Hello,

We lend robotics sets to schools and coding clubs and need a small tracked robot car with a camera, about 1,000 a year. Pupils program it to follow faces, colours and lines. It will be carried by the head, driven into table legs and repaired by us between loans.

It must carry the Jetson Nano developer kit our courses use: board 100 x 80 mm, M2.5 holes on 86 x 58 mm, 40-pin header, 15-way camera ribbon, M.2 2230 radio with two external antennas. The camera board is 25 x 24 mm with M2 holes on 21 x 13.5 mm. We also want programmable coloured lights along both sides.

Parked, with the camera low and level, it must fit a 190 x 190 x 220 mm compartment and weigh no more than 1.5 kg. It should reach 0.3 m/s, turn on the spot on carpet, climb a 15 degree ramp and keep its belly 7 mm off the floor.

The lens should sit at least 145 mm above the floor and rise another 25 mm on command within 6 s, staying put if power fails. It should pan through 160 degrees and tilt from 25 degrees down to 90 up. A 10 N push on the lens from the front or side must bend nothing.

The battery is 11.1 V nominal, to suit our 12.6 V chargers, and should last three hours at an average 9 W. Nothing may press into the cells when the robot is dropped, and pupils must not be able to plug the charger into the computer. A worn track must come off with hand tools.

This is a mid-priced product: cost matters, but so does surviving several years of loans. The maker should be an ordinary small-equipment firm with machining, moulding partners, sheet metal, printing, casting suppliers, electronics assembly, finishing, and the usual catalogue sources.

Regards,
Equipment manager

# The design

**1. What the loads really are**

At the 1.5 kg limit the robot weighs 14.7 N. A 15 degree ramp takes 14.7 x sin 15 = 3.8 N. Turning on carpet is harder. With friction of 0.9 and 90 mm between axles, the scrub moment is 0.9 x 14.7 x 0.09 / 4 = 0.30 N m. Tracks 130 mm apart must then pull 2.3 N each.

The structure is sized by abuse instead: a stalled track, and 10 N on the lens.

**2. Two motors in a hull too narrow for them**

A suitable gearmotor is 47 mm long with its tags, so two end to end need 94 mm. Two 42 mm tracks and their side gaps leave at most 85 mm inside the hull, even at the full 190 mm width. I therefore use gearboxes whose output is offset 15 mm from the motor. One motor lies ahead of the axle line and the other behind it, and the hull needs only 67 mm inside.

The tracks are bought chains of 30 acetal links at 10 mm pitch. Twelve teeth advance 120 mm a turn, so 170 rpm gives 0.34 m/s. The effective radius is 120 / 2π = 19.1 mm. The rated 0.3 N m thus pulls 15.7 N per track, against the 2.3 N needed.

The battery fills the rear of the hull, so the motors sit in front. The price is that, going forward, the pull runs along the upper track and round the rear idler. The idler carries twice the pull: 31 N rated, and 94 N at the 0.9 N m stall.

**3. Wheels as pairs of discs**

A solid sprocket would be mostly chips. Two 2 mm laser-cut discs, 18 mm apart on three brass pillars, do the same work. The track's guide horns run between them with 0.6 mm each side.

A turned aluminium coupling joins the motor's 4 mm D shaft to the discs. The wheel is overhung: 15.7 N acting 29 mm beyond the gearbox boss gives 455 N mm, or 72 MPa in a 4 mm shaft, and three times that in a stall. A resettable fuse ends stalls.

Each idler runs on two 685 bearings on a steel axle. A slot in the hull lets the axle move 1.5 mm each way for track tension. In a stall, 94 N at 29.5 mm asks about 690 N of its M4 screw, levering on the 8 mm hexagon foot.

**4. One folded hull**

A moulded shell would need large tools and metal inserts at every motor and axle. At 1,000 a year I prefer 2 mm 5052 sheet, with deck, sides and nose folded from one blank. One thickness and one 2 mm bend radius serve all the sheet parts.

Each motor's boss enters through a slot open at the bottom. With one motor fitted, the other cannot move the 15 mm sideways that a closed hole would demand.

**5. A lift that guides over its whole housing**

The camera rises on a screw, because a rack or belt would need a brake. An M4 thread has a lead angle of 3.6 degrees and locks by friction. Pushing 15 N with thread friction of 0.3 takes 15 x 1.77 x tan(3.6 + 19.1) = 11 N mm, against the motor's 15.

Fixed rods would guide only the 12 mm high carriage. With 0.1 mm of play the lens, 111 mm above, would rock 0.9 mm either way. I clamp two 3 mm rods in the carriage instead and let them slide in brass bushes in the deck and the housing's top. The bushes span 52 mm, so the raised lens rocks about 0.25 mm. The rods need room below: lowered, they hang behind the nose to 11 mm above the floor, 5 mm below its edge.

The nut floats in the carriage, so a slightly crooked screw cannot fight the rods. Two switches stop the motor before the mechanical ends, leaving 30 mm of the 33 mm travel.

**6. The 10 N push**

The push is worst with the camera looking straight up. With the lift down, the lens is then 157 mm above the deck and the upper bushes react 10 x 157 / 48.5 = 32 N. At the carriage's top, 35 mm below them, each rod sees 32 x 35 / 2 = 560 N mm, or 211 MPa, which hardened steel takes. With the lift up, the lower bushes react 29 N and the rods see slightly less, 192 MPa.

The column is a folded sheet with a cable window. At the window's lower edge 1,034 N mm acts on 29 x 2² / 6 = 19.3 mm³, giving 54 MPa, where 5052-H32 yields at 160 or more.

The servos are less comfortable. A side push at the level lens, 27.5 mm ahead of the pan axis, makes 0.28 N m. The servo is rated at 0.1, and a torque limit holds it to 0.3. With the camera looking straight up, a front push acts 38.5 mm above the tilt axis and makes 0.39 N m, which forces the tilt servo round. Tilted back to 152 degrees, the lens lies 38.5 x cos 28 + 11 = 45 mm behind the pan axis, where a side push makes 0.45 N m and forces the pan servo round too. Gears that bear only 0.3 would fall a third short of that, so I pay more for servos with steel gears and aluminium horns, both rated for 0.5 N m. The far side of the tilting plate runs on a brass bush, so the tilt output does not carry the head alone.

**7. Cells, charger and computer**

Three 18650 cells lie side by side under the deck. Bare sheet would leave screws and pillars beside them, so they get a cradle in flame-retardant ABS, with foam at the ends and a strap. It is the only piece for which I buy a mould.

The charger has its own 4.0 x 1.7 mm socket in the deck. Its plug will not go over the 2.1 mm pin of the computer's jack. A charger left with a 5.5 x 2.1 mm plug would enter that jack, which is unused here, so a nylon ring is glued into its mouth. It lies flush, and only a tool gets it out.

Charging wires soldered to the deck socket would have to be unsoldered from a charged pack at every battery change, which risks a short and burns. They end in a keyed plug instead, whose socket is soldered to the deck socket's tags and hangs behind the cradle. With 46 mm of wire the tray can come down about 50 mm, which opens the hull's back and bares the plug.

The computer stands on four 30 mm pillars, and three more of the same kind hang the battery tray. The expansion board plugs onto the header and is cut away round the ports, heat sink and camera socket. The computer's jack comes within 1 mm of its underside, so the battery socket there is surface-mounted. Peak demand is two drives at 2.5 A, 0.2 A for the lift, and 2 A and 1.2 A into the converters: 8.4 A behind a 10 A fuse.

Motor and lamp leads pass through two deck openings. Only the rear one has a grommet so far; the front one, for the motor leads, needs the same. Servo leads and the camera ribbon have slack loops for lift and pan.

**8. Making it**

- Hull, tray, column, brackets, lift housing: laser-cut 5052, folded and anodised. Holes near bends are drilled afterwards, and the rod-bush holes are reamed in a jig after folding.
- Wheel discs and track plates: laser-cut flat, tumbled, anodised.
- Couplings and hubs: turned 6061. Axles: turned steel, nickel plated. Nut and bushes: turned brass.
- Lift carriage: milled 6061, because rods, fork and switch cam must agree in one piece.
- Battery cradle: moulded with 1 degree of draft.
- Circuit boards: FR4, etched and soldered.
- Bought: tracks, gearmotors, servos, switches, bearings, rods, pillars, battery, computer, camera.

**9. Putting it together**

1. Press the lower bushes into the deck. Fit the lift motor with its nut, then the carriage and pillars.
2. Fit the housing with its bushes and limit board, drop in the rods and lock them.
3. Fit the deck sockets and pillars while the underside is open. Solder the charging plug's socket on after the deck socket's nut, which would not pass over it.
4. Slide the motors up into the hull. Add light bars, wheels, tracks and track plates.
5. Strap the battery to its tray, plug in the charging wires and close the belly with three screws.
6. Stack carrier, jack ring, radio, antenna plugs, module, fan and expansion board. The module covers the antenna plugs, so they go on first.
7. Build the head on the column, then screw the column to the carriage with four screws. Thread the ribbon, then fit the antennas and the battery plug.

**10. Check against the brief**

- Parked size: met, 172 wide x 167 long x 195 mm high in 190 x 190 x 220.
- Mass: met by estimate, 1,332 g of 1,500, to be weighed.
- Speed: missed on a low battery. The motor's 170 rpm is for 12 V; at 11.1 V it makes about 157 rpm, or 0.31 m/s. Below about 10.6 V the robot falls short of 0.3 m/s. This stays open: a 200 rpm gearmotor would hold that speed down to 9 V, before losses in bridge and wiring.
- Ramp and carpet turn: drive force met. Grip and tipping to be tested.
- Belly clearance: met, 8.4 mm under the tray's screw heads against 7.
- Lens height and rise: met, 163 mm and 30 mm in 5 s, against 145 mm and 25 mm in 6 s. The thread holds it without power.
- Pan and tilt: met, 180 degrees against 160, and 28 down to 152 up against 25 and 90.
- 10 N push: met for rods and column, and by rating for servo gears and horns, 0.5 N m against 0.45. The push can still force either servo round. It also tips the pan servo's output with 10 x 57 = 570 N mm, which no rating here covers. The camera's nylon screws to be tested.
- Carrying by the head and bumps into table legs: to be tested. About 12 N then hangs on the pan servo's output. Its maker must first state what pull and tipping it bears; if too little, the U bracket needs its own bearing on the column.
- Three hours: met, 11.1 x 3.5 / 9 = 4.3 h with a new pack. One that has aged below 2.4 Ah misses it, and cells of 2.6 Ah would soon get there. These cost a little more, can give the 8.4 A peak, and worn to 80% still hold 2.8 Ah, enough for 3.5 h. Computer and fan alone take 7.6 W, so hard driving shortens it too.
- Computer, camera and radio fit, side lights: met, with holes on 86 x 58 and 21 x 13.5 mm and an M.2 2230 socket.
- Cell protection: provided for, drop to be tested.
- Charger mix-up: met with 4.0 x 1.7 mm plugs, which the existing chargers may need fitted; the buyer has yet to say what plugs they carry. One left with a 5.5 x 2.1 mm plug stops at the ring in the computer's jack.
- Track change: met, one link pin drives out below the hull. Resetting the tension is bench work: the battery tray must come down, which means three screws, the battery and charging plugs, and a new tie for the battery lead.
- Price: not costed; makers' quotes are needed.
- Several years of loans: not shown. With the buyer's hours of use a year, gearmotors, servos, lift and tracks need a life test.

Weak spots still open: overhung wheels on 4 mm shafts, which need the motor maker's word for 47 N at 29 mm in a stall, or thicker shafts; and a sprocket hole whose edge may bed in during stalls, which a steel inner disc would resist. I accept having no encoders, so lift positions between the ends are timed.

design.py (build123d, millimetres) builds the pieces and their assembly, and ends with product, the parts list, where each made piece names the folder of its shop programs. Its other words: bodies: what moves as one, the first standing still; joins: how the copies of a body hold; joints: a tree, each at 0 in the pose drawn; stops: copies that meet at the end of a range; couples: gears, screws, belts and cables; followers: pushed along until they touch; rolls: how it runs on the floor; cables: drawn only; order: each copy with the way it comes from, and how far; show: about six seconds of the product at work; along: threaded on before the wire is fixed; slings: cloth or cord fast to two bodies; in_place: wound, tied or threaded where it sits; yearly: how many are made in a year; spec: the ratings, loads, sizes and flows of such a product; drives: what moves each axis; tools: tool points with their payload; tolerances: datums, sizes and fits that matter, by piece. Part 1 of 3:

FILE: design.py
"""Tracked AI camera robot: a folded aluminium hull on two link tracks, a Jetson Nano stack, and a camera on a lift, pan and tilt head."""
import math

from build123d import *

# The robot drives toward -y; its own right side is -x.

# Sheet: 5052, one thickness and one bend radius throughout
SHEET = 2
BEND_R = 2
FOLD = SHEET + BEND_R
CLEAR = {2: 2.2, 2.5: 2.7, 3: 3.4, 4: 4.5}  # clearance holes
PITCH = {2: 0.4, 2.5: 0.45, 3: 0.5, 4: 0.7}
CLINCH_HOLE = 4.2
PRESS = 0.04  # interference of knurled bushes
PCB = 1.6

# Tracks and wheels
LINK_PITCH = 10
TEETH = 12
RUN_LINKS = 10
TRACK_W = 42
TRACK_X = 65
KNUCKLE_R = 2.1
GROUSER_H = 4.3
GROUSER_W, GROUSER_BLOCKS = 33, 6
TRACK_PIN_D = 1.5
LINK_R = LINK_PITCH / 2 / math.tan(math.pi / TEETH)
AXLE_Y = (RUN_LINKS - 1) * LINK_PITCH / 2
AXLE_Z = LINK_R + GROUSER_H
RIM_R = 17.2
TOOTH_R = 21
WHEEL_GAP = 18
WHEEL_PILLAR_R = 10
WHEEL_X = TRACK_X - WHEEL_GAP / 2 - SHEET

# Hull
DECK_Z = 44.5
HULL_X = 35.5
HULL_FRONT, HULL_REAR, HULL_BOTTOM = -70.5, 76, 9
NOSE_Y, NOSE_ANGLE = -91.5, 25
FACET_FROM, FACET_TO = 2.8, 37
FACET = [(FACET_FROM, 26), (12.5, 16), (FACET_TO, 16)]  # along the facet, height
EYE = [(10, 31.5), (10, 27.3), (16, 23.5), (31, 31), (31, 36.4)]
CABLE_WAYS, CABLE_WAY = [(0, 12), (0, 43)], (26, 14, 4)  # length, width, corner
PLATE_HOLE_Y, PLATE_HOLE_Z = 13, 16
PLATE_PILLAR, PLATE_STUD = 45, 5
IDLER_SLOT = 3  # track tension
ANTENNA_X, ANTENNA_Y, ANTENNA_L = 26.5, 66, 110
SMA_D, SMA_HOLE = 6.35, 6.5  # RP-SMA, 1/4-36
BAR_L, BAR_H, BAR_Z, BAR_HOLE_Y, BAR_GAP = 142, 12, 35, 66.5, 4
BAR_LEAD_Y, BAR_LEAD_DROP, BAR_LEAD_PITCH, BAR_LEAD_SLOT = 14, 1.5, 2.5, (12, 6)  # the slot passes a JST PH plug

# Drive gearmotors and couplings
MOTOR_OFFSET, MOTOR_D, MOTOR_L = 15, 24.4, 31
GEARBOX_W, GEARBOX_T, MOTOR_HOLES = 24.6, 13, 18
MOTOR_BOSS_D, SHAFT_D, SHAFT_L, SHAFT_FLAT = 7, 4, 15, 1.5
COUPLING_X = HULL_X + 1
COUPLING_L = WHEEL_X + SHEET + WHEEL_GAP - COUPLING_X
COLLAR_D, COLLAR_L = 11, WHEEL_X - COUPLING_X - 0.3
SHANK_D, SHANK_FLAT = 7.9, 3
COUPLING_BORE_L, COUPLING_TAP_L, SET_SCREW_Z = 13.5, 9, 6

# Idlers: 685 bearings, 5 x 11 x 5
BEARING_BORE, BEARING_D, BEARING_W, INNER_RING_D = 5, 11, 5, 6.9
HUB_D, HUB_SPIGOT_D, HUB_BORE, HUB_L = 14.5, 13, 9, WHEEL_GAP + 2 * SHEET
AXLE_AF, AXLE_SHOULDER_D, AXLE_FOOT_TAP_L, AXLE_TAP_L = 8, 6.6, 9, 7
AXLE_JOURNAL_D, HUB_SEAT_D = BEARING_BORE - 0.02, BEARING_D - 0.012
AXLE_BODY = WHEEL_X - HULL_X
AXLE_L = AXLE_BODY + HUB_L + 0.2

# Battery and tray: three 18650 cells side by side
CELL_D, PACK_L, PACK_Y = 18.6, 70, 28.5
PILLAR_L = 30
TRAY_Z = DECK_Z - SHEET - PILLAR_L
TRAY_X, TRAY_FRONT, TRAY_WALL = 32.5, -16.5, 22
TRAY_HOLES = [(-12, -12.5), (12, -12.5), (0, 69.5)]
STRAP_W, STRAP_T = 12, 0.8
CRADLE_WALL, CRADLE_H, CRADLE_PLAY, DRAFT = 1.3, 16.5, 0.3, 1
CRADLE_PEGS, PEG_D = [(0, -20), (0, 20)], 3
PAD, PAD_FITTED = (44, 12, 2), 1.4  # foam at both ends of the pack
CRADLE_X = 1.5 * CELL_D + CRADLE_PLAY + CRADLE_WALL
CRADLE_Y = PACK_L / 2 + PAD_FITTED + CRADLE_WALL
PACK_Z = TRAY_Z + CRADLE_WALL
PACK_TOP = PACK_Z + CELL_D
CHARGE_AT, CHARGE_D = (11, 69.5), 8  # 4.0 x 1.7 socket: the 12.6 V charger's plug doesn't fit the computer's 5 V jack
PACK_LEAD_D, TIE_Z = 2, 60

# Computer stack: Jetson Nano developer kit, M2.5 holes on 86 x 58
CARRIER_Z = DECK_Z + PILLAR_L
CARRIER_X, CARRIER_Y = -7, 7.5
CARRIER_HOLES = [(-29, 53.5), (29, 53.5), (29, -32.5), (-29, -32.5)]
PORT_X = -48
HEADER_Y, HEADER_PITCH, HEADER_H, HEADER_SOCKET_H = -38.5, 2.54, 12, 8.5  # 2 x 20 header
JACK_Y, JACK = 50.5, (14.4, 9, 11)  # 5.5 x 2.1 board jack
CSI_Y = 53.5
MODULE_Z, MODULE_SCREWS = 6.5, [(29.5, CARRIER_Y - 32), (29.5, CARRIER_Y + 32)]
SINK_X, SINK_TOP = 11.5, 29.5
FAN, FAN_T, FAN_HOLES = 40, 10, 32
RADIO_X, RADIO_Y, RADIO_Z, RADIO_SOCKETS = 12, -6, 3, [(-6, 27), (6, 27)]  # M.2 2230
BOARD_Z = CARRIER_Z + PCB + HEADER_H
BOARD_TOP = BOARD_Z + PCB
RIBBON_NOTCH = [(10.5, 60), (10.5, CSI_Y - 1.3), (-10.5, CSI_Y - 1.3), (-10.5, 60)]  # open to the rear, over the camera socket's latch
BOARD_OUTLINE = [(-47, -44), (35, -44), (35, -23.5), (-9, -23.5), (-9, 38.5), (35, 38.5), (35, 60), *RIBBON_NOTCH, (-47, 60), (-47, 44), (-26, 44), (-26, -29), (-47, -29)]
DISPLAY_AT, DISPLAY_GAP = (-11.2, -8.5), 4
SWITCH_AT, SWITCH_PITCH = (-21.5, 52.8), 4.7
INLET_AT, INLET_PITCH, INLET_TAB = (-34.2, 49), 3.96, (-9, 3.5)  # VH, surface-mount: it lies over the computer's jack
JST = {"XH": (2.5, 5.75, 7), "PH": (2, 4.5, 6)}  # pitch, depth, height
SOCKETS = {  # series, ways, x, y
    "right motor": ("XH", 2, -14, -30), "left motor": ("XH", 2, 2.5, -30),
    "lift": ("PH", 2, -22, -30), "fan": ("PH", 2, -8, 46),
    "pan": ("PH", 3, 11.7, -30), "tilt": ("PH", 3, 21, -30),
    "right lights": ("PH", 3, 16, 56.5), "left lights": ("PH", 3, 29.5, 46),
}

# Lift: heights from the deck, y from the column's inner face
LIFT_TRAVEL = 33  # from stop to stop, with 30 between the limit switches
HOOD_X, HOOD_FRONT, HOOD_REAR, HOOD_RIM, HOOD_TOP, HOOD_SEAM = 22.2, 0.7, 33, 0.6, 50, 0.4
# The lift's inside: two rods move with the carriage, in bushes in the deck and in the housing's top, 48.5 apart at every height
LIFT_PILLAR_L = HOOD_TOP - SHEET
LIFT_PILLARS = [(x, y) for x in (-15.5, 15.5) for y in (12, 26)]
RODS, ROD_D, ROD_L, ROD_Z, ROD_SEAT = [(-13, 4.7), (13, 4.7)], 3, 85, -33.5, 3.02
BUSH_D, BUSH_BORE, BUSH_FLANGE_D, BUSH_FLANGE, LEAD_IN = 5, 3.1, 6.5, 1.5, 0.3
BUSH_L = BUSH_FLANGE + SHEET
SCREW_X, SCREW_Y, SCREW_D, SCREW_L = -5, 14, 4, 38
LIFT_GEARBOX, LIFT_MOTOR_OFFSET, LIFT_MOTOR_L = (12, 20, 9), 10.5, 15  # the screw and the motor stand side by side on the gearbox
LIFT_MOTOR_HOLES = [(-3.5, 1), (3.5, 10)]
NUT_AF, NUT_NECK_D, NUT_NECK_L, NUT_FLANGE = 8, 6, 3.15, 1
NUT_L = NUT_NECK_L + 2 * NUT_FLANGE
CARRIAGE_H = LIFT_PILLAR_L - LIFT_TRAVEL - 2 * BUSH_FLANGE
CARRIAGE_Z = LIFT_PILLAR_L / 2 - LIFT_TRAVEL / 2
CARRIAGE_X, CARRIAGE_BAR, ARM_X, ARM_Z, ARM_CORNER = 17, 8, 11, 2, 3.5  # ARM_Z: the arm's underside, over the carriage's middle
FORK_W, FORK_Y, NUT_SEAT_W, NUT_SEAT_Y = 6.6, 13.6, 8.4, 12.6  # the nut floats 0.2 each way, and its flats keep it from turning
COLUMN_TAP, ROD_TAP, ROD_SCREW_L = (2.5, 4.8, 1.4), (3, 5.2, 0.8), 3  # thread, its length, drilled beyond
LIMIT_GAP, SWITCH_X, SWITCH_H, BUTTON_D, BUTTON_H, BUTTON_OFFSET = BAR_GAP, 7, 6.5, 1.8, 2.2, 2.5
LIMIT_Y = HOOD_REAR - SHEET - LIMIT_GAP - PCB
LIMIT_OUTLINE = [(2, 1), (12, 1), (12, 47), (-11, 47), (-11, 29), (2, 29)]
LIMIT_HOLES, LIMIT_LEAD_Z = [(SWITCH_X, 25.5), (-7, 42.5)], 17
LIMIT_WIRES = [(5.75, LIMIT_LEAD_Z), (8.25, LIMIT_LEAD_Z), (-5, 32.5), (-2.5, 32.5)]
BUTTON_STROKE, BUTTON_TRAVEL = 1.4, 2.1  # as the cam presses it, and in all; the contact opens at 0.8
CAM_X, CAM_END_X, CAM_RAMP, CAM_ANGLE, CAM_OVERRUN = 2.5, 4.5, 4, 30, 0.15  # the cam's side, and where its upper ramp runs out
CAM_RISE = CAM_RAMP * math.tan(math.radians(CAM_ANGLE))
CAM_REACH = CARRIAGE_H / 2 - CAM_RAMP - CAM_OVERRUN
CAM_Y = LIMIT_Y - SWITCH_H - BUTTON_H + BUTTON_STROKE
LIMIT_PIN_PITCH = 5.08
LIMIT_SWITCH_Z = (CARRIAGE_Z - CAM_REACH + BUTTON_OFFSET, CARRIAGE_Z + LIFT_TRAVEL + CAM_REACH - BUTTON_OFFSET)

# Column
COLUMN_Y, COLUMN_X, COLUMN_FOOT, SHELF_Z, SHELF_DEPTH = -81, 24.5, 45.5, 131.5, 52
EAR_FROM, EAR_DROP = 6, 27.5
WINDOW, WINDOW_Z = 20, 108.5
COLUMN_SCREWS = (15, 6)
LIFT_Y = COLUMN_Y + SHEET
COLUMN_SCREW_Z = DECK_Z + CARRIAGE_Z

# Servos: heights from the lugs' upper face, y from the output
SERVO_W, SERVO_L, SERVO_TOP, SERVO_BOTTOM = 13, 30, 9.5, -19.5
SERVO_MID = (SERVO_L - SERVO_W) / 2
LUG_L, LUG_T, LUG_HOLES = 40, 1.5, 35
SPLINE_D, SPLINE_TOP = 4.8, 14
HORN_TOP, HORN_D, HORN_HOLE_R = 15.5, 14, 5.3

# Head: x and y from the pan axis, but the camera plate's y from the tilt axis
PAN_Y, PAN_POSE = -61.5, -26
YOKE_Z = SHELF_Z - SHEET + HORN_TOP
YOKE_RIGHT, YOKE_LEFT, YOKE_FRONT, YOKE_REAR = -9.5, 25.7, -7, 40.5
TILT_Y, TILT_Z, TILT_POSE = 11, 18.4, 15
TILT_RANGE = (-28, 152)  # from level; at both ends the camera plate stays 0.9 clear, whatever the pan
WING_X = -(YOKE_RIGHT - LUG_T - HORN_TOP)
FACE_Y, FACE_BOTTOM, WING_TOP, FACE_TOP = -29.5, -11.5, 13.5, 20
FACE_SLOT_Z = 17
PIVOT_D, PIVOT_L, PIVOT_FLANGE_D, PIVOT_FLANGE, PIVOT_BORE = 6, 3.6, 8, 0.8, 2.6
PIVOT_EYE = PIVOT_D + 0.3
CAMERA_Z, CAMERA_GAP, CAMERA_T = 2.3, 2.5, 1.5
CAMERA_HOLES = [(x, z) for x in (-10.5, 10.5) for z in (-9.7, 3.8)]  # M2 on 21 x 13.5
LENS_Z = -3
CAMERA_PARTS = [(-7.3, 2.8, 1.6, 0.8), (-7.3, 0.7, 1.8, 1.4), (-5.2, -3.6, 1.4, 2.6), (-7.7, -6.3, 1.4, 1.8), (7.2, -6.8, 0.8, 1.6), (9, -6, 1.6, 0.8), (7.2, -0.2, 0.5, 1), (8.1, -0.2, 0.5, 1), (9, -0.2, 0.5, 1)]  # x, y, width, height
RIBBON_W, RIBBON_T = 16, 0.3  # 15 ways at 1 mm

FOOT = (Align.CENTER, Align.CENTER, Align.MIN)
HANG = (Align.CENTER, Align.CENTER, Align.MAX)
CUT = Mode.SUBTRACT

LIFT = Pos(0, LIFT_Y, DECK_Z)
STACK = Pos(0, 0, CARRIER_Z)
PAN_SERVO = Pos(0, PAN_Y, SHELF_Z - SHEET)
PAN_HORN = PAN_SERVO * Rot(0, 0, PAN_POSE + 45)
YOKE = Pos(0, PAN_Y, YOKE_Z) * Rot(0, 0, PAN_POSE)
TILT_SERVO = YOKE * Pos(YOKE_RIGHT - LUG_T, TILT_Y, TILT_Z) * Rot(0, -90, 0)
TILT_HORN = TILT_SERVO * Rot(0, 0, TILT_POSE)
HEAD = YOKE * Pos(0, TILT_Y, TILT_Z) * Rot(-TILT_POSE, 0, 0)
CAMERA = HEAD * Pos(0, FACE_Y - CAMERA_GAP, CAMERA_Z) * Rot(90, 0, 0)
LIMIT = LIFT * Pos(0, LIMIT_Y + PCB, 0) * Rot(90, 0, 0)
FLIP = Rot(180, 0, 0)


# ---------------------------------------------------------------- sketches that several pieces share
def outline(points, plane=Plane.XY):
    """A closed outline; a third number rounds that corner."""
    with BuildSketch() as sketch:
        with BuildLine():
            Polyline(*[p[:2] for p in points], close=True)
        make_face()
        for x, y, radius in (p for p in points if len(p) == 3):
            fillet(sketch.vertices().sort_by_distance((x, y, 0))[0], radius)
    face = sketch.sketch.face()
    return plane * (face if face.normal_at().Z > 0 else -face)


def bend(centre, first, second):
    """The section of a square bend about centre, between two directions; it is extruded along first x second."""
    with BuildSketch() as sketch:
        Circle(FOLD)
        Circle(BEND_R, mode=CUT)
        Rectangle(FOLD, FOLD, align=Align.MIN, mode=Mode.INTERSECT)
    return Plane(centre, first, Vector(first).cross(Vector(second))) * sketch.sketch


def turned(points):
    """Half the section of a round piece, as radius and height."""
    return outline(points, Plane.XZ)


def d_section(diameter, flat, height=0):
    with BuildSketch() as sketch:
        Circle(diameter / 2)
        with Locations((flat, 0)):
            Rectangle(diameter, diameter, align=(Align.MIN, Align.CENTER), mode=CUT)
    return Pos(0, 0, height) * sketch.sketch


def spline_section(height):
    """The servos' 20-tooth output spline."""
    return outline([polar(SPLINE_D / 2 - 0.25 * (k % 2), 9 * k) for k in range(40)], Plane.XY.offset(height))


def polar(radius, angle):
    return radius * math.cos(math.radians(angle)), radius * math.sin(math.radians(angle))


def drill_point(diameter):
    return diameter / 2 / math.tan(math.radians(59))


def blind_thread(d, length, beyond):
    """Half the section of a tapped hole that runs up from z = 0, drilled beyond its thread."""
    core = d - PITCH[d]
    return turned([(0, 0), (d / 2, 0), (d / 2, length), (core / 2, length), (core / 2, length + beyond), (0, length + beyond + drill_point(core))])


def row(count, pitch):
    return [(k - (count - 1) / 2) * pitch for k in range(count)]


def grid(width, height):
    return [(x, y) for x in row(2, width) for y in row(2, height)]


HEADER_PINS = [(x, HEADER_Y + y) for x in row(20, HEADER_PITCH) for y in row(2, HEADER_PITCH)]  # Jetson Nano J41: pin 1 at the ports' end, the odd pins in the outer row
WHEEL_HOLES = [polar(WHEEL_PILLAR_R, 120 * k) for k in range(3)]
HORN_HOLES = [polar(HORN_HOLE_R, 90 * k) for k in range(4)]
LUG_Y = [SERVO_MID + y for y in row(2, LUG_HOLES)]


# ---------------------------------------------------------------- folded and flat aluminium
def make_chassis():
    """Deck, two sides and two nose facets from one blank; the origin lies on the deck."""
    along = Vector(*polar(1, NOSE_ANGLE))
    out = Vector(*polar(1, NOSE_ANGLE - 90))
    facet = Plane((0, NOSE_Y, -DECK_Z), along, out)
    side = Plane((HULL_X, 0, -DECK_Z), (0, 1, 0), (1, 0, 0))
    flat_x, flange_top = HULL_X - FOLD, DECK_Z - FOLD
    inner, outer = (Vector(0, NOSE_Y) + along * s - out * FOLD for s in (FACET_FROM, FACET_TO))
    with BuildPart() as chassis:
        with BuildSketch():
            add(outline([(0, inner.Y + 1.5), (inner.X, inner.Y + 1.5), (inner.X, inner.Y), (outer.X, outer.Y), (flat_x, HULL_FRONT), (flat_x, HULL_REAR), (0, HULL_REAR)]))
            with Locations((flat_x - 0.6, HULL_FRONT - 0.85)):
                Circle(0.9, mode=CUT)  # corner relief
        extrude(amount=-SHEET)
        extrude(bend((flat_x, HULL_FRONT, -FOLD), (0, 0, 1), (1, 0, 0)), HULL_REAR - HULL_FRONT)
        extrude(bend(inner - Vector(0, 0, FOLD), (0, 0, 1), out), FACET_TO - FACET_FROM)
        with BuildSketch(facet):
            add(outline([(FACET_FROM, flange_top), *[(*p, 3) for p in FACET], (FACET_TO, flange_top)]))
            add(outline([(*p, 0.8) for p in EYE]), mode=CUT)
        extrude(amount=-SHEET)
        with BuildSketch(side):
            add(outline([(HULL_FRONT, flange_top), (HULL_FRONT, HULL_BOTTOM + 8, 3), (HULL_FRONT + 8, HULL_BOTTOM, 3),
                         (HULL_REAR - 8, HULL_BOTTOM, 3), (HULL_REAR, HULL_BOTTOM + 8, 3), (HULL_REAR, flange_top)]))
            with Locations((-AXLE_Y, AXLE_Z - 10)):  # the gearmotor's boss slides up this slot
                SlotCenterToCenter(20, MOTOR_BOSS_D + 0.3, rotation=90, mode=CUT)
            with Locations((-AXLE_Y, AXLE_Z)), Locations(*grid(MOTOR_HOLES, MOTOR_HOLES)):
                Circle(CLEAR[3] / 2, mode=CUT)
            with Locations((AXLE_Y, AXLE_Z)):
                SlotCenterToCenter(IDLER_SLOT, 4.2, mode=CUT)
            with Locations((-PLATE_HOLE_Y, PLATE_HOLE_Z), (PLATE_HOLE_Y, PLATE_HOLE_Z)):
                Circle(CLINCH_HOLE / 2, mode=CUT)
            with Locations((-BAR_HOLE_Y, BAR_Z), (BAR_HOLE_Y, BAR_Z)):
                Circle(2 / 2, mode=CUT)
            with Locations((-BAR_LEAD_Y, BAR_Z - BAR_LEAD_DROP), (BAR_LEAD_Y, BAR_Z - BAR_LEAD_DROP)):
                SlotOverall(*BAR_LEAD_SLOT, mode=CUT)
        extrude(amount=-SHEET)
        mirror(about=Plane.YZ)
        with BuildSketch():
            with Locations(*CABLE_WAYS):
                RectangleRounded(*CABLE_WAY)
            with Locations(*CARRIER_HOLES, *TRAY_HOLES):
                Circle(CLEAR[2.5] / 2)
            with Locations(CHARGE_AT):
                Circle(CHARGE_D / 2 + 0.1)
            with Locations((0, LIFT_Y)):
                with Locations(*LIFT_PILLARS):
                    Circle(CLEAR[3] / 2)
                with Locations(*RODS):
                    Circle(BUSH_D / 2)
                with Locations((SCREW_X, SCREW_Y)), Locations(*LIFT_MOTOR_HOLES):
                    Circle(CLEAR[2] / 2)
            with Locations((-ANTENNA_X, ANTENNA_Y), (ANTENNA_X, ANTENNA_Y)):
                Circle(SMA_HOLE / 2)
        extrude(amount=-SHEET, mode=CUT)
    return chassis.part


def make_battery_tray():
    """Closes the hull's belly and back; the origin lies on its floor"""
    flat_rear = HULL_REAR - FOLD
    with BuildPart() as tray:
        with BuildSketch():
            add(outline([(-TRAY_X, flat_rear), (-TRAY_X, TRAY_FRONT, 3), (TRAY_X, TRAY_FRONT, 3), (TRAY_X, flat_rear)]))
            with Locations(*TRAY_HOLES):
                Circle(CLEAR[2.5] / 2, mode=CUT)
            with Locations((0, PACK_Y)):
                with Locations(*CRADLE_PEGS):
                    Circle(PEG_D / 2 + 0.3, mode=CUT)
                with GridLocations(2 * TRAY_X, 0, 2, 1):  # notches for the strap
                    RectangleRounded(2 * (TRAY_X - CRADLE_X), STRAP_W + 3, 1, mode=CUT)
        extrude(amount=-SHEET)
        extrude(bend((-TRAY_X, flat_rear, BEND_R), (0, 0, -1), (0, 1, 0)), 2 * TRAY_X)
        extrude(outline([(-TRAY_X, BEND_R), (TRAY_X, BEND_R), (TRAY_X, TRAY_WALL, 3), (-TRAY_X, TRAY_WALL, 3)], Plane.XZ.offset(-HULL_REAR)), SHEET)
    return tray.part


def make_track_plate():
    """Fills the track's loop between the wheels."""
    length, height, waist, hollow_r = 72, 30, 57, 19
    with BuildPart() as plate:
        with BuildSketch() as blank:
            Rectangle(length, height)
            with Locations((-waist / 2 - hollow_r, 0), (waist / 2 + hollow_r, 0)):
                Circle(hollow_r, mode=CUT)
            fillet(blank.vertices().group_by(Axis.Y)[0] + blank.vertices().group_by(Axis.Y)[-1], 1)
            with Locations((-PLATE_HOLE_Y, PLATE_HOLE_Z - AXLE_Z), (PLATE_HOLE_Y, PLATE_HOLE_Z - AXLE_Z)):
                Circle(CLEAR[3] / 2, mode=CUT)
        extrude(amount=SHEET)
    return plate.part


def wheel_disc(toothed):
    """Rim, three windows and three pillar holes."""
    with BuildSketch() as disc:
        Circle(RIM_R)
        if toothed:
            with PolarLocations(0, TEETH):
                add(outline([(RIM_R - 1, -2.6), (LINK_R, -2.6, 3), (TOOTH_R, -1.5, 0.6), (TOOTH_R, 1.5, 0.6), (LINK_R, 2.6, 3), (RIM_R - 1, 2.6)]))
        for k in range(3):
            SlotArc(Edge.make_circle(11.7, start_angle=120 * k + 38, end_angle=120 * k + 82), 5, mode=CUT)
        with Locations(*WHEEL_HOLES):
            Circle(CLEAR[3] / 2, mode=CUT)
    return disc.sketch


def make_inner_sprocket_disc():
    """Takes the torque from the coupling's flat."""
    with BuildPart() as disc:
        extrude(wheel_disc(True), SHEET)
        extrude(d_section(SHANK_D + 0.2, SHANK_FLAT + 0.1), SHEET, mode=CUT)
    return disc.part


def make_outer_sprocket_disc():
    with BuildPart() as disc:
        extrude(wheel_disc(True), SHEET)
        Cylinder(CLEAR[4] / 2, SHEET, align=FOOT, mode=CUT)
    return disc.part


def make_idler_disc():
    with BuildPart() as disc:
        extrude(wheel_disc(False), SHEET)
        Cylinder(HUB_SPIGOT_D / 2 + 0.1, SHEET, align=FOOT, mode=CUT)
    return disc.part


def make_column():
    """Face, shelf and two ears; the origin lies at the shelf's front edge."""
    flat_x, foot = COLUMN_X - FOLD, COLUMN_FOOT - SHELF_Z
    pan_y = PAN_Y - COLUMN_Y
    with BuildPart() as column:
        with BuildSketch():
            add(outline([(0, FOLD), (flat_x - 1.5, FOLD), (flat_x - 1.5, EAR_FROM), (flat_x, EAR_FROM), (flat_x, SHELF_DEPTH), (0, SHELF_DEPTH)]))
        extrude(amount=-SHEET)
        extrude(bend((flat_x, EAR_FROM, -FOLD), (0, 0, 1), (1, 0, 0)), SHELF_DEPTH - EAR_FROM)
        extrude(outline([(EAR_FROM, -FOLD), (EAR_FROM, 3.5 - EAR_DROP, 2), (EAR_FROM + 3.5, -EAR_DROP, 2), (SHELF_DEPTH, -EAR_DROP, 13), (SHELF_DEPTH, -FOLD)], Plane.YZ.offset(COLUMN_X)), -SHEET)
        extrude(bend((0, FOLD, -FOLD), (0, 0, 1), (0, -1, 0)), COLUMN_X)
        extrude(outline([(0, -FOLD), (0, foot), (COLUMN_X, foot, 3), (COLUMN_X, -FOLD)], Plane.XZ), -SHEET)
        mirror(about=Plane.YZ)
        with BuildSketch(Plane.XZ):
            with Locations((0, WINDOW_Z - SHELF_Z)):
                RectangleRounded(WINDOW, WINDOW, 3)
            with Locations((0, COLUMN_SCREW_Z - SHELF_Z)), Locations(*grid(*COLUMN_SCREWS)):
                Circle(2.9 / 2)
        extrude(amount=-SHEET, mode=CUT)
        with BuildSketch():
            with Locations((0, pan_y + SERVO_MID)):
                RectangleRounded(SERVO_W + 0.4, SERVO_L + 0.4, 0.5)
            with Locations(*[(0, pan_y + y) for y in LUG_Y]):
                Circle(2 / 2)
        extrude(amount=-SHEET, mode=CUT)
    return column.part


def make_u_bracket():
    """Sits on the pan horn; one wall holds the tilt servo, the other the tilt pivot."""
    top = TILT_Z + SERVO_W / 2 + 2.7
    with BuildPart() as bracket:
        with BuildSketch():
            add(outline([(YOKE_RIGHT + FOLD, YOKE_FRONT), (YOKE_LEFT - FOLD, YOKE_FRONT), (YOKE_LEFT - FOLD, YOKE_REAR), (YOKE_RIGHT + FOLD, YOKE_REAR)]))
            Circle(4.4 / 2, mode=CUT)
            with PolarLocations(HORN_HOLE_R, 4, 45):
                Circle(CLEAR[2] / 2, mode=CUT)
        extrude(amount=SHEET)
        extrude(bend((YOKE_RIGHT + FOLD, YOKE_FRONT, FOLD), (0, 0, -1), (-1, 0, 0)), YOKE_REAR - YOKE_FRONT)
        extrude(bend((YOKE_LEFT - FOLD, YOKE_FRONT, FOLD), (1, 0, 0), (0, 0, -1)), YOKE_REAR - YOKE_FRONT)
        with BuildSketch(Plane.YZ.offset(YOKE_RIGHT)):
            add(outline([(YOKE_FRONT, FOLD), (YOKE_REAR, FOLD), (YOKE_REAR, TILT_Z + 0.5, 2), (YOKE_REAR - 4.5, top, 2), (YOKE_FRONT, top, 6)]))
            with Locations((TILT_Y + SERVO_MID, TILT_Z)):
                RectangleRounded(SERVO_L + 0.4, SERVO_W + 0.4, 0.5, mode=CUT)
            with Locations(*[(TILT_Y + y, TILT_Z) for y in LUG_Y]):
                Circle(2 / 2, mode=CUT)
        extrude(amount=SHEET)
        with BuildSketch(Plane.YZ.offset(YOKE_LEFT)):
            add(outline([(YOKE_FRONT, FOLD), (YOKE_REAR, FOLD), (YOKE_REAR, 13, 3), (TILT_Y + 7, TILT_Z + 6, 6), (YOKE_FRONT, TILT_Z + 6, 6)]))
            with Locations((TILT_Y, TILT_Z)):
                Circle(CLINCH_HOLE / 2, mode=CUT)
        extrude(amount=-SHEET)
    return bracket.part


def make_camera_plate():
    """Face and two wings; the origin lies on the tilt axis."""
    flat_x, wing_front, wing_rear = WING_X - BEND_R, FACE_Y + FOLD, 9
    with BuildPart() as plate:
        # The slanted shoulder ends where the bend begins
        extrude(outline([(0, FACE_BOTTOM), (flat_x, FACE_BOTTOM), (flat_x, WING_TOP), (21, FACE_TOP, 2.5), (0, FACE_TOP)], Plane.XZ.offset(-FACE_Y)), -SHEET)
        extrude(bend((flat_x, wing_front, FACE_BOTTOM), (0, -1, 0), (1, 0, 0)), WING_TOP - FACE_BOTTOM)
        extrude(outline([(wing_front, FACE_BOTTOM), (wing_rear, FACE_BOTTOM, 3), (wing_rear, WING_TOP, 9), (wing_front, WING_TOP)], Plane.YZ.offset(WING_X)), SHEET)
        mirror(about=Plane.YZ)
        with BuildSketch(Plane.XZ.offset(-FACE_Y)):
            with Locations((0, FACE_SLOT_Z)):
                SlotOverall(24, 2.8)
            with Locations((0, CAMERA_Z)), Locations(*CAMERA_HOLES):
                Circle(2 / 2)
        extrude(amount=-SHEET, mode=CUT)
        with BuildSketch(Plane.YZ.offset(-WING_X)):
            with Locations((0, 0), *HORN_HOLES):
                Circle(CLEAR[2] / 2)
        extrude(amount=-SHEET, mode=CUT)
        with BuildSketch(Plane.YZ.offset(WING_X)):
            Circle(PIVOT_EYE / 2)
        extrude(amount=SHEET, mode=CUT)
    return plate.part


# ---------------------------------------------------------------- turned pieces
def make_coupling():
    """Grips the motor's 4 mm D shaft with a set screw and carries a sprocket."""
    r, shank, bore, core = COLLAR_D / 2, SHANK_D / 2, SHAFT_D / 2, 4 - PITCH[4]
    tapped = COUPLING_L - COUPLING_TAP_L
    with BuildPart() as coupling:
        revolve(turned([(bore + 0.3, 0), (r - 0.4, 0), (r, 0.4), (r, COLLAR_L - 0.4), (r - 0.4, COLLAR_L), (shank, COLLAR_L), (shank, COUPLING_L - 0.4), (shank - 0.4, COUPLING_L),
                        (2, COUPLING_L), (2, tapped), (core / 2, tapped), (core / 2, tapped - 2), (0, tapped - 2 - drill_point(core)),
                        (0, COUPLING_BORE_L + 0.6 + drill_point(3.8)), (1.9, COUPLING_BORE_L + 0.6), (1.9, COUPLING_BORE_L), (bore, COUPLING_BORE_L), (bore, 0.3)]), Axis.Z)
        with Locations((SHANK_FLAT, 0, COLLAR_L)):
            Box(SHANK_D, SHANK_D, COUPLING_L, align=(Align.MIN, Align.CENTER, Align.MIN), mode=CUT)
        with BuildSketch(Plane.YZ):
            with Locations((0, SET_SCREW_Z)):
                Circle(3 / 2)
        extrude(amount=r, mode=CUT)
    return coupling.part


def make_idler_hub():
    """Two bearing seats, and a spigot for each disc."""
    seat, spigot = HUB_SEAT_D / 2, HUB_SPIGOT_D / 2
    half = [(HUB_BORE / 2, BEARING_W), (seat, BEARING_W), (seat, 0.3), (seat + 0.3, 0), (spigot - 0.3, 0), (spigot, 0.3), (spigot, SHEET), (HUB_D / 2, SHEET)]
    with BuildPart() as hub:
        revolve(turned(half + [(r, HUB_L - z) for r, z in reversed(half)]), Axis.Z)
    return hub.part


def make_idler_axle():
    """From hexagon bar: an M4 hole for the screw in the hull's slot, a journal for the bearings, an M3 hole in its end."""
    journal, shoulder, core = AXLE_JOURNAL_D / 2, AXLE_SHOULDER_D / 2, 3 - PITCH[3]
    tapped = AXLE_L - AXLE_TAP_L
    with BuildPart() as axle:
        with BuildSketch():
            RegularPolygon(AXLE_AF / 2, 6, major_radius=False)
        extrude(amount=AXLE_BODY - 1)
        revolve(turned([(0, 0), (shoulder, 0), (shoulder, AXLE_BODY), (journal, AXLE_BODY), (journal, AXLE_L - 0.3), (journal - 0.3, AXLE_L),
                        (1.5, AXLE_L), (1.5, tapped), (core / 2, tapped), (core / 2, tapped - 1.5), (0, tapped - 1.5 - drill_point(core))]), Axis.Z)
        revolve(blind_thread(4, AXLE_FOOT_TAP_L, 2), Axis.Z, mode=CUT)
    return axle.part


def make_lift_nut():
    """From hexagon bar; the carriage's fork takes its neck."""
    with BuildPart() as nut:
        with BuildSketch():
            RegularPolygon(NUT_AF / 2, 6, major_radius=False)
            Circle(SCREW_D / 2, mode=CUT)
        extrude(amount=NUT_L)
        with BuildSketch(Plane.XY.offset(NUT_FLANGE)):
            Circle(NUT_AF)
            Circle(NUT_NECK_D / 2, mode=CUT)
        extrude(amount=NUT_NECK_L, mode=CUT)
    return nut.part


def make_lift_bush():
    """Knurled; the origin lies on the flange, which stops the carriage."""
    r, bore = (BUSH_D + PRESS) / 2, BUSH_BORE / 2
    with BuildPart() as bush:
        revolve(turned([(bore, LEAD_IN), (bore + LEAD_IN, 0), (BUSH_FLANGE_D / 2, 0), (BUSH_FLANGE_D / 2, BUSH_FLANGE), (r, BUSH_FLANGE), (r, BUSH_L - LEAD_IN),
                        (r - LEAD_IN, BUSH_L), (bore + LEAD_IN, BUSH_L), (bore, BUSH_L - LEAD_IN)]), Axis.Z)
    return bush.part


def make_pivot_bush():
    """Screwed tight to the U bracket; the camera plate's left wing turns on it."""
    r = PIVOT_D / 2
    with BuildPart() as bush:
        revolve(turned([(PIVOT_BORE / 2, 0), (PIVOT_FLANGE_D / 2, 0), (PIVOT_FLANGE_D / 2, PIVOT_FLANGE), (r, PIVOT_FLANGE), (r, PIVOT_FLANGE + PIVOT_L - 0.3),
                        (r - 0.3, PIVOT_FLANGE + PIVOT_L), (PIVOT_BORE / 2, PIVOT_FLANGE + PIVOT_L)]), Axis.Z)
    return bush.part


# ---------------------------------------------------------------- the lift's housing and carriage, and the battery's cradle
def make_lift_housing():
    """Top, two sides and a back from one blank, open toward the column. It stands on four pillars; the top holds the upper bushes, the back the limit board."""
    flat_x, flat_rear, wall_top = HOOD_X - FOLD, HOOD_REAR - FOLD, HOOD_TOP - FOLD
    back_x, relief = HOOD_X - SHEET - HOOD_SEAM, wall_top - 1
    back = Plane.XZ.offset(-HOOD_REAR)
    with BuildPart() as hood:
        extrude(outline([(0, HOOD_FRONT), (flat_x, HOOD_FRONT), (flat_x, flat_rear - SHEET), (flat_x - SHEET, flat_rear), (0, flat_rear)], Plane.XY.offset(HOOD_TOP)), -SHEET)
        extrude(bend((flat_x, HOOD_FRONT, wall_top), (0, 0, 1), (1, 0, 0)), flat_rear - SHEET - HOOD_FRONT)
        extrude(bend((0, flat_rear, wall_top), (0, 1, 0), (0, 0, 1)), flat_x - SHEET)
        extrude(outline([(HOOD_FRONT, wall_top), (HOOD_FRONT, HOOD_RIM, 1), (HOOD_REAR, HOOD_RIM, 1), (HOOD_REAR, relief, 2), (flat_rear - SHEET, relief), (flat_rear - SHEET, wall_top)], Plane.YZ.offset(HOOD_X)), -SHEET)
        extrude(outline([(0, wall_top), (0, HOOD_RIM), (back_x, HOOD_RIM, 1), (back_x, relief, 1), (flat_x - SHEET, relief), (flat_x - SHEET, wall_top)], back), SHEET)
        mirror(about=Plane.YZ)
        with BuildSketch(Plane.XY.offset(HOOD_TOP)):
            with Locations(*RODS):
                Circle(BUSH_D / 2)
            with Locations(*LIFT_PILLARS):
                Circle(CLEAR[3] / 2)
        extrude(amount=-SHEET, mode=CUT)
        with BuildSketch(back):
            with Locations(*LIMIT_HOLES):
                Circle(2 / 2)
            with Locations((SWITCH_X, LIMIT_LEAD_Z)):
                SlotOverall(*BAR_LEAD_SLOT)
        extrude(amount=SHEET, mode=CUT)
    return hood.part


def make_lift_carriage():
    """A bar for the column and the rods, an arm with a fork for the nut, and a cam for the limit switches; the origin lies amid the column's screws"""
    top = CARRIAGE_H / 2
    half = [(CARRIAGE_X, 0), (CARRIAGE_X, CARRIAGE_BAR), (ARM_X, CARRIAGE_BAR, ARM_CORNER), (ARM_X, CAM_Y)]
    with BuildPart() as carriage:
        extrude(outline(half + [(-x, *rest) for x, *rest in reversed(half)]), top, both=True)
        extrude(outline([(-CARRIAGE_X, CARRIAGE_BAR), (CAM_X, CARRIAGE_BAR, ARM_CORNER), (CAM_X, CAM_Y), (-CARRIAGE_X, CAM_Y)], Plane.XY.offset(ARM_Z)), -CARRIAGE_H, mode=CUT)  # room for the gearbox
        for width, y, height in ((NUT_SEAT_W, NUT_SEAT_Y, NUT_FLANGE), (FORK_W, FORK_Y, top)):
            with BuildSketch(Plane.XY.offset(ARM_Z)):
                with Locations((SCREW_X, y + CAM_Y / 2)):
                    SlotCenterToCenter(CAM_Y, width, rotation=90)
            extrude(amount=height, mode=CUT)
        for way, start in ((-1, CAM_X), (1, CAM_END_X)):
            extrude(outline([(CAM_Y - CAM_RISE, way * top), (CAM_Y, way * top), (CAM_Y, way * (top - CAM_RAMP))], Plane.YZ.offset(start)), ARM_X, mode=CUT)
        with Locations((CAM_END_X, CAM_Y, top)):
            Cone(0, CAM_RISE, CAM_RAMP, align=HANG, mode=CUT)
        with Locations((0, 0, top)), Locations(*RODS):
            CounterSinkHole(ROD_SEAT / 2, ROD_SEAT / 2 + LEAD_IN, CARRIAGE_H, 90)
        for sizes, places in ((COLUMN_TAP, grid(*COLUMN_SCREWS)), (ROD_TAP, [(x, 0) for x, _ in RODS])):
            with BuildPart(mode=Mode.PRIVATE) as tapping:
                revolve(blind_thread(*sizes), Axis.Z)
            with Locations(*[Plane((x, 0, z), z_dir=(0, 1, 0)).location for x, z in places]):
                add(tapping.part, mode=CUT)
    return carriage.part


def cradle_room(inset):
    """The cradle's outside, or with its wall as inset its inside; it has its size at the cells' middle, and widens toward the rim."""
    middle = CRADLE_WALL + CELL_D / 2
    grow = (CRADLE_H - middle) * math.tan(math.radians(DRAFT)) - inset
    with BuildPart() as room:
        with BuildSketch(Plane.XY.offset(CRADLE_H)):
            Rectangle(2 * (CRADLE_X + grow), 2 * (CRADLE_Y + grow))
        extrude(amount=inset - CRADLE_H, taper=DRAFT)
        fillet(room.edges().filter_by(Axis.Y).group_by(Axis.Z)[0], middle - inset - 1)
        ends = room.faces().sort_by(Axis.Y)
        fillet([edge for face in (ends[0], ends[-1]) for edge in face.edges().sort_by(Axis.Z)[:-1]], 2 - inset)
    return room.part


def make_battery_cradle():
    """A tub that keeps every screw and pillar of the hull off the cells; two pegs locate it on the tray"""
    with BuildPart() as cradle:
        add(cradle_room(0))
        add(cradle_room(CRADLE_WALL), mode=CUT)
        with BuildSketch():
            with Locations(*CRADLE_PEGS):
                Circle(PEG_D / 2)
        extrude(amount=-1.6, taper=5)
        fillet([wire.edge() for wire in cradle.faces().filter_by(Plane.XY).sort_by(Axis.Z)[2].inner_wires()], 0.35)
    return cradle.part


# ---------------------------------------------------------------- circuit boards, bare
def socket_pins(series, ways, x, y):
    return [(x + step, y) for step in row(ways, JST[series][0])]


INLET_PINS = [(INLET_AT[0], INLET_AT[1] + y) for y in row(2, INLET_PITCH)]  # plus, under the red core, lies toward the front
INLET_TABS = [(INLET_AT[0] + INLET_TAB[0], INLET_AT[1] + y) for y in row(2, 2 * INLET_TAB[1])]
SWITCH_PINS = [(SWITCH_AT[0], SWITCH_AT[1] + y) for y in row(3, SWITCH_PITCH)]
DISPLAY_PINS = [(DISPLAY_AT[0], DISPLAY_AT[1] + y) for y in row(4, HEADER_PITCH)]
BAR_PINS = [(BAR_LEAD_Y + x, -BAR_LEAD_DROP) for x in row(3, BAR_LEAD_PITCH)]
LIMIT_PINS = [[(SWITCH_X, z + step) for step in row(3, LIMIT_PIN_PITCH)] for z in LIMIT_SWITCH_Z]


def make_expansion_board():
    """Cut away round the computer's ports, heat sink and camera socket."""
    with BuildPart() as board:
        with BuildSketch():
            add(outline([(*p, 2) for p in BOARD_OUTLINE]))
            holes = [(CARRIER_HOLES[:3], CLEAR[2.5]), (HEADER_PINS + DISPLAY_PINS, 1), (SWITCH_PINS, 1.5)]
            holes += [(socket_pins(*socket), 1 if socket[0] == "XH" else 0.75) for socket in SOCKETS.values()]
            for places, diameter in holes:
                with Locations(*places):
                    Circle(diameter / 2, mode=CUT)
        extrude(amount=PCB)
    return board.part


def make_light_bar():
    with BuildPart() as bar:
        with BuildSketch():
            RectangleRounded(BAR_L, BAR_H, 3)
            with Locations((-BAR_HOLE_Y, 0), (BAR_HOLE_Y, 0)):
                Circle(CLEAR[2] / 2, mode=CUT)
            with Locations(*BAR_PINS):
                Circle(0.5, mode=CUT)
        extrude(amount=PCB)
    return bar.part


def make_limit_board():
    """Two switches in the lift motor's lead, each bridged by a diode"""
    with BuildPart() as board:
        with BuildSketch():
            add(outline([(*p, 1) for p in LIMIT_OUTLINE]))
            with Locations(*LIMIT_HOLES):
                Circle(CLEAR[2] / 2, mode=CUT)
            with Locations(*LIMIT_PINS[0], *LIMIT_PINS[1]):
                Circle(0.6, mode=CUT)
            with Locations(*LIMIT_WIRES):
                Circle(0.45, mode=CUT)
        extrude(amount=PCB)
    return board.part


# ---------------------------------------------------------------- bought: tracks, motors, servos
def track_link():
    """One link with its pin: the pin lies on the origin, the next one a pitch along y, and z points out of the loop."""
    skin, edge = 1.4, TRACK_W / 2
    own = [(0, 2.3), (7.3, 12.7), (16.6, edge)]
    next_link = [(2.6, 7), (13, 16.3)]
    with BuildPart() as link:
        extrude(outline([(2.4, -skin), (LINK_PITCH - 2.4, -skin), (LINK_PITCH - 2.4, KNUCKLE_R), (2.4, KNUCKLE_R)], Plane.YZ), edge)
        for y, reach, spans in ((0, 3, own), (LINK_PITCH, -3, next_link)):
            for start, end in spans:
                with BuildSketch(Plane.YZ.offset(start)):
                    with Locations((y, 0)):
                        Circle(KNUCKLE_R)
                    with Locations((y + reach / 2, (KNUCKLE_R - skin) / 2)):
                        Rectangle(3, KNUCKLE_R + skin)
                extrude(amount=end - start)
        with Locations((WHEEL_GAP / 2 + SHEET / 2, LINK_PITCH / 2 + 0.5, 0)):  # window for a tooth
            Box(3, LINK_PITCH - 2 * KNUCKLE_R + 1, 10, mode=CUT)
        extrude(outline([(-0.3, KNUCKLE_R + 0.15), (2.4, KNUCKLE_R + 0.15), (2.4, KNUCKLE_R - 0.1), (3, KNUCKLE_R - 0.1), (2.2, GROUSER_H, 0.5), (0.2, GROUSER_H, 0.5)], Plane.YZ), GROUSER_W / 2)
        with Locations((0, 1.3, GROUSER_H)), GridLocations(GROUSER_W / GROUSER_BLOCKS, 0, GROUSER_BLOCKS - 1, 1):  # notches part the grouser into blocks
            Box(0.8, 4, 0.8, align=HANG, mode=CUT)
        with Locations((edge - 2.2, LINK_PITCH / 2, KNUCKLE_R)):  # pocket in the edge pad
            Box(2.6, 3, 0.6, align=HANG, mode=CUT)
        for start, end in own[:2]:
            extrude(outline([(-0.3, 1.5), (2, 1.5), (2, KNUCKLE_R + 0.3), (-0.3, KNUCKLE_R + 0.3)], Plane.YZ.offset(start)), end - start)
        extrude(outline([(3, 1 - skin), (3, -skin), (4, -5, 0.5), (6, -5, 0.5), (7, -skin), (7, 1 - skin)], Plane.YZ.offset(6.6)), 1.8)  # guide horn
        with BuildSketch(Plane.YZ):
            with Locations((LINK_PITCH, 0)):
                Circle(TRACK_PIN_D / 2 + 0.1)
        extrude(amount=edge, mode=CUT)
        with BuildSketch(Plane.YZ):
            Circle(TRACK_PIN_D / 2)
        extrude(amount=edge)
        with BuildSketch(Plane.YZ.offset(edge)):  # the pin's end lies a little deep
            Circle(TRACK_PIN_D / 2)
        extrude(amount=-0.6, mode=CUT)
        mirror(about=Plane.YZ)
    return link.part


def make_track():
    """Thirty pinned links, closed round both wheels."""
    link, links = track_link(), []
    place = Pos(0, -RUN_LINKS * LINK_PITCH / 2, LINK_R)
    for turn in ([0] * (RUN_LINKS - 1) + [-360 / TEETH] * (TEETH // 2)) * 2:
        links.append(place * link)
        place = place * Pos(0, LINK_PITCH, 0) * Rot(turn, 0, 0)
    return Compound(links)


def make_drive_motor():
    """370 motor on an offset spur gearbox; the output points along z from the mounting face"""
    half = GEARBOX_W / 2
    with BuildPart() as motor:
        with BuildSketch():
            add(outline([(-13, -half, 3), (MOTOR_OFFSET, -half), (MOTOR_OFFSET, half), (-13, half, 3)]))
            with Locations((MOTOR_OFFSET, 0)):
                Circle(half)
        extrude(amount=-GEARBOX_T)
        Cylinder(MOTOR_BOSS_D / 2, 2.5, align=FOOT)
        with Locations((MOTOR_OFFSET, 0, -GEARBOX_T)):
            Cylinder(MOTOR_D / 2, MOTOR_L, align=HANG)
            with Locations((0, 0, -MOTOR_L)):
                Cylinder(3.2, 1.6, align=HANG)
                with GridLocations(0, 17, 1, 2):
                    Box(2, 0.4, 3, align=HANG)
        with Locations(*grid(MOTOR_HOLES, MOTOR_HOLES)):
            Cylinder(3 / 2, 6, align=HANG, mode=CUT)
        with Locations((0, 0, 2.5)):
            Cylinder(SHAFT_D / 2 + 0.02, 13.6, align=HANG, mode=CUT)
    return motor.part


def make_drive_shaft():
    r = SHAFT_D / 2 - 0.01
    with BuildPart() as shaft:
        revolve(turned([(0, -11), (r, -11), (r, SHAFT_L - 0.3), (r - 0.3, SHAFT_L), (0, SHAFT_L)]), Axis.Z)
        with Locations((SHAFT_FLAT, 0, 4)):
            Box(SHAFT_D, SHAFT_D, SHAFT_L, align=(Align.MIN, Align.CENTER, Align.MIN), mode=CUT)
    return shaft.part


def make_lift_motor():
    """N20 motor on a return gearbox; the origin lies under the screw, on the mounting face"""
    width, length, height = LIFT_GEARBOX
    with BuildPart() as motor:
        with Locations((0, LIFT_MOTOR_OFFSET + 5 - length / 2)):
            Box(width, length, height, align=FOOT)
        with BuildSketch(Plane.XY.offset(height)):
            with Locations((0, LIFT_MOTOR_OFFSET)):
                Circle(6)
                Rectangle(12, 10, mode=Mode.INTERSECT)
        extrude(amount=LIFT_MOTOR_L)
        with Locations((0, LIFT_MOTOR_OFFSET, height + LIFT_MOTOR_L)), GridLocations(8, 0, 2, 1):
            Box(0.3, 1.5, 2, align=FOOT)
        with Locations(*LIFT_MOTOR_HOLES):
            Cylinder(2 / 2, 3, align=FOOT, mode=CUT)
        with Locations((0, 0, 1)):
            Cylinder(3 / 2 + 0.02, height, align=FOOT, mode=CUT)
    return motor.part


def make_lead_screw():
    """The lift gearmotor's M4 output shaft"""
    foot, r = LIFT_GEARBOX[2] + 0.1, SCREW_D / 2
    tip = LIFT_GEARBOX[2] + SCREW_L
    with BuildPart() as screw:
        revolve(turned([(0, 1.1), (1.5, 1.1), (1.5, foot), (r, foot), (r, tip - 0.4), (r - 0.4, tip), (0, tip)]), Axis.Z)
    return screw.part


def make_servo():
    """The case in three shells, with its lugs and the crown over the gears."""
    half, end = SERVO_W / 2, LUG_L / 2
    with BuildPart() as servo:
        with BuildSketch(Plane.XY.offset(SERVO_BOTTOM)):
            with Locations((0, SERVO_MID)):
                RectangleRounded(SERVO_W, SERVO_L, 0.8)
        extrude(amount=SERVO_TOP - SERVO_BOTTOM)
        chamfer(servo.faces().sort_by(Axis.Z)[-1].edges(), 0.4)
        for seam in (SERVO_BOTTOM + 4, -3.5):
            with BuildSketch(Plane.XY.offset(seam)):
                with Locations((0, SERVO_MID)):
                    Rectangle(SERVO_W + 1, SERVO_L + 1)
                    RectangleRounded(SERVO_W - 0.4, SERVO_L - 0.4, 0.6, mode=CUT)
            extrude(amount=0.3, mode=CUT)
        with BuildSketch():
            with Locations((0, SERVO_MID)):
                add(outline([(-3, -end), (3, -end), (half, 3.5 - end), (half, end - 3.5), (3, end), (-3, end), (-half, end - 3.5), (-half, 3.5 - end)]))
            with Locations(*[(0, y) for y in LUG_Y]):
                Circle(CLEAR[2] / 2, mode=CUT)
        extrude(amount=-LUG_T)
        with Locations((0, 0, SERVO_TOP)):
            Cone(5.9, 5.4, 1.6, align=FOOT)
            with Locations((0, 7.5)):
                Cone(3.8, 3.4, 1.2, align=FOOT)
        with BuildSketch(Plane.XY.offset(SERVO_TOP)):  # the ridge over the gear train
            with Locations((0, SERVO_MID + 2)):
                RectangleRounded(SERVO_W - 4, SERVO_L - 14, 1.5)
        extrude(amount=0.7, taper=20)
        with Locations((0, 0, SERVO_TOP + 1.6)):
            Cylinder(SPLINE_D / 2 + 0.03, 8.1, align=HANG, mode=CUT)
    return servo.part


def make_servo_output():
    with BuildPart() as output:
        with Locations((0, 0, SERVO_TOP + 1.8)):
            Cylinder(SPLINE_D / 2, 8.2, align=HANG)
        extrude(spline_section(SERVO_TOP + 1.8), SPLINE_TOP - SERVO_TOP - 1.8)
        with Locations((0, 0, SPLINE_TOP)):
            Cylinder(2 / 2, 5.5, align=HANG, mode=CUT)
    return output.part


def make_servo_horn():
    with BuildPart() as horn:
        with Locations((0, 0, HORN_TOP)):
            Cylinder(HORN_D / 2, 2, align=HANG)
            Cylinder(3.4, 4, align=HANG)
            Cylinder(CLEAR[2] / 2, 4, align=HANG, mode=CUT)
            with Locations(*HORN_HOLES):
                Cylinder(2 / 2, 2, align=HANG, mode=CUT)
        extrude(spline_section(SPLINE_TOP), -4, mode=CUT)
    return horn.part


def make_limit_switch():
    """Long-stroke subminiature microswitch; the button lies toward -y"""
    with BuildPart() as switch:
        Box(5.3, 13.3, SWITCH_H, align=FOOT)
        with GridLocations(0, LIMIT_PIN_PITCH, 1, 3):
            Box(0.9, 0.4, 3, align=HANG)
        with Locations((0, -BUTTON_OFFSET, SWITCH_H)):
            Cylinder(BUTTON_D / 2 + 0.05, 2 + BUTTON_TRAVEL, align=HANG, mode=CUT)
    return switch.part

def make_limit_button():
    """The origin lies on the switch's top, with the button released."""
    with BuildPart() as button:
        revolve(turned([(0, -2), (BUTTON_D / 2, -2), (BUTTON_D / 2, BUTTON_H, 0.8), (0, BUTTON_H)]), Axis.Z)
    return button.part


# ---------------------------------------------------------------- bought: computer, camera, supply
def make_carrier():
    """The computer's carrier board with its header, module socket, camera socket and barrel jack."""
    with BuildPart() as carrier:
        with BuildSketch():
            with Locations((CARRIER_X, CARRIER_Y)):
                RectangleRounded(80, 100, 2)
            with Locations(*CARRIER_HOLES):
                Circle(CLEAR[2.5] / 2, mode=CUT)
        extrude(amount=PCB)
        with Locations((0, 0, PCB)):
            with Locations((0, HEADER_Y)):
                Box(20 * HEADER_PITCH, 5, 2.5, align=FOOT)
            with Locations(*HEADER_PINS):
                Box(0.64, 0.64, 8.5, align=FOOT)
            with Locations((-14.5, CARRIER_Y)):
                Box(7, 73, 8, align=FOOT)
            with Locations((0, CSI_Y)):
                Box(21, 4, 5.5, align=FOOT)
            with Locations((PORT_X + JACK[0] / 2, JACK_Y)):
                Box(*JACK, align=FOOT)
            with Locations((RADIO_X, RADIO_Y - 1)):
                Box(24, 6, 3.2, align=FOOT)
            with Locations((RADIO_X, RADIO_Y + 30)):
                Cylinder(2.2, RADIO_Z - PCB, align=FOOT)
            with Locations(*MODULE_SCREWS):
                Cylinder(2.2, MODULE_Z - PCB, align=FOOT)
        with Locations((0, 0, MODULE_Z)), Locations((RADIO_X, RADIO_Y + 30), *MODULE_SCREWS):
            Cylinder(2 / 2, MODULE_Z, align=HANG, mode=CUT)
        with Locations((-12, CARRIER_Y, MODULE_Z)):
            Box(4, 70, 1.2, align=FOOT, mode=CUT)
        with Locations((RADIO_X, RADIO_Y + 2, RADIO_Z)):
            Box(22.2, 4, 0.8, align=FOOT, mode=CUT)
        with Locations((0, CSI_Y, PCB + 2)):
            Box(RIBBON_W + 0.2, RIBBON_T, 4, align=FOOT, mode=CUT)
        with BuildSketch(Plane.YZ.offset(PORT_X)):
            with Locations((JACK_Y, PCB + 6.5)):
                Circle(3.1)
                Circle(1, mode=CUT)
        extrude(amount=9, mode=CUT)
    return carrier.part


def make_carrier_capacitor():
    with BuildPart() as can:
        revolve(turned([(0, 0), (3.15, 0), (3.15, 1.2), (2.8, 1.6), (3.15, 2), (3.15, 7.7, 0.5), (0, 7.7)]), Axis.Z)
    return can.part


def port_shell(depth, width, height, mouths, springs=False):
    """A shielded socket whose mouths (height of the middle, width, height, tongue) look toward -x; springs: two lanced fingers in its top, each with a dimple."""
    with BuildPart() as shell:
        Box(depth, width, height, align=(Align.MIN, Align.CENTER, Align.MIN))
        fillet(shell.edges().filter_by(Axis.X), 0.4)
        with BuildSketch(Plane.YZ):
            for z, wide, high, tongue in mouths:
                with Locations((0, z)):
                    Rectangle(wide, high)
                if tongue:
                    with Locations((0, z + high / 8)):
                        Rectangle(wide - 1.6, tongue, mode=CUT)
        extrude(amount=0.6 * depth, mode=CUT)
        if springs:
            with Locations((0, 0, height)), GridLocations(0, 6.5, 1, 2):
                with Locations((4.5, 0)):
                    Box(6, 2.4, 0.3, align=HANG, mode=CUT)
                with Locations((5, 0)):
                    Box(5.6, 1.6, 0.3, align=HANG)
                with Locations((3.2, 0)):
                    Cone(0.75, 0.35, 0.4, align=FOOT)
    return shell.part


def make_usb_stack():
    return port_shell(17.5, 14.4, 15.3, [(3.5, 12.6, 5.2, 1.8), (12, 12.6, 5.2, 1.8)], springs=True)


def make_video_stack():
    return port_shell(20.5, 17.6, 17.8, [(3.8, 14, 4.6, 1.3), (14.4, 16.2, 4.8, 1.4)], springs=True)


def make_network_jack():
    return port_shell(21, 16, 13.3, [(7.8, 11.8, 7, 0), (3, 6.2, 3, 0)])


def make_micro_usb():
    return port_shell(5.5, 7.6, 2.8, [(1.4, 6.9, 1.9, 0.6)])


def make_module():
    """The plug-in processor module, 70 x 45."""
    with BuildPart() as module:
        with BuildSketch(Plane.XY.offset(MODULE_Z)):
            with Locations((9.5, CARRIER_Y)):
                Rectangle(45, 69.6)
            with Locations(*MODULE_SCREWS):
                Circle(CLEAR[2] / 2, mode=CUT)
        extrude(amount=1.2)
        with Locations((SINK_X, CARRIER_Y, MODULE_Z + 1.2)):
            Box(30, 46, 1.8, align=FOOT)
    return module.part


def make_heat_sink():
    base = MODULE_Z + 3
    with BuildPart() as sink:
        with Locations((SINK_X, CARRIER_Y, base)):
            Box(39, 59, 5, align=FOOT)
            with GridLocations(0, 3.4, 1, 18):
                Box(39, 1.2, SINK_TOP - base, align=FOOT)
            with Locations(*grid(FAN_HOLES, FAN_HOLES)):
                Box(7, 7, SINK_TOP - base, align=FOOT)
        with Locations((SINK_X, CARRIER_Y, SINK_TOP)), Locations(*grid(FAN_HOLES, FAN_HOLES)):
            Cylinder(3 / 2, 8, align=HANG, mode=CUT)
    return sink.part


def make_fan():
    with BuildPart() as fan:
        with BuildSketch():
            RectangleRounded(FAN, FAN, 3.5)
            Circle(19, mode=CUT)
            with Locations(*grid(FAN_HOLES, FAN_HOLES)):
                Circle(CLEAR[3] / 2, mode=CUT)
        extrude(amount=FAN_T)
        Cylinder(10, FAN_T - 0.6, align=FOOT)
        with PolarLocations(14.5, 4):
            Box(10, 2, 1.4, align=FOOT)
        with Locations((0, 0, 5.6)), PolarLocations(13.6, 7):
            Box(9, 8, 0.7, rotation=(40, 0, 0))
    return fan.part


def make_wireless_card():
    """M.2 2230 key E"""
    with BuildPart() as card:
        with BuildSketch():
            Rectangle(22, 30, align=(Align.CENTER, Align.MIN))
            with Locations((0, 30)):
                Circle(1.1, mode=CUT)
        extrude(amount=0.8)
        with Locations((0, 15, 0.8)):
            Box(19, 17, 1.3, align=FOOT)
        with Locations((0, 0, 0.8)), Locations(*RADIO_SOCKETS):
            Cylinder(1, 1.2, align=FOOT)
    return card.part


def make_antenna_plug():
    """Ends an antenna socket's pigtail; the origin lies on the wireless card"""
    with BuildPart() as plug:
        with Locations((0, 0, 0.2)):
            Cylinder(1.4, 1.4, align=FOOT)
            with Locations((0, 2)):
                Box(1.5, 4, 1.4, align=FOOT)
            Cylinder(0.98, 1, align=FOOT, mode=CUT)
    return plug.part
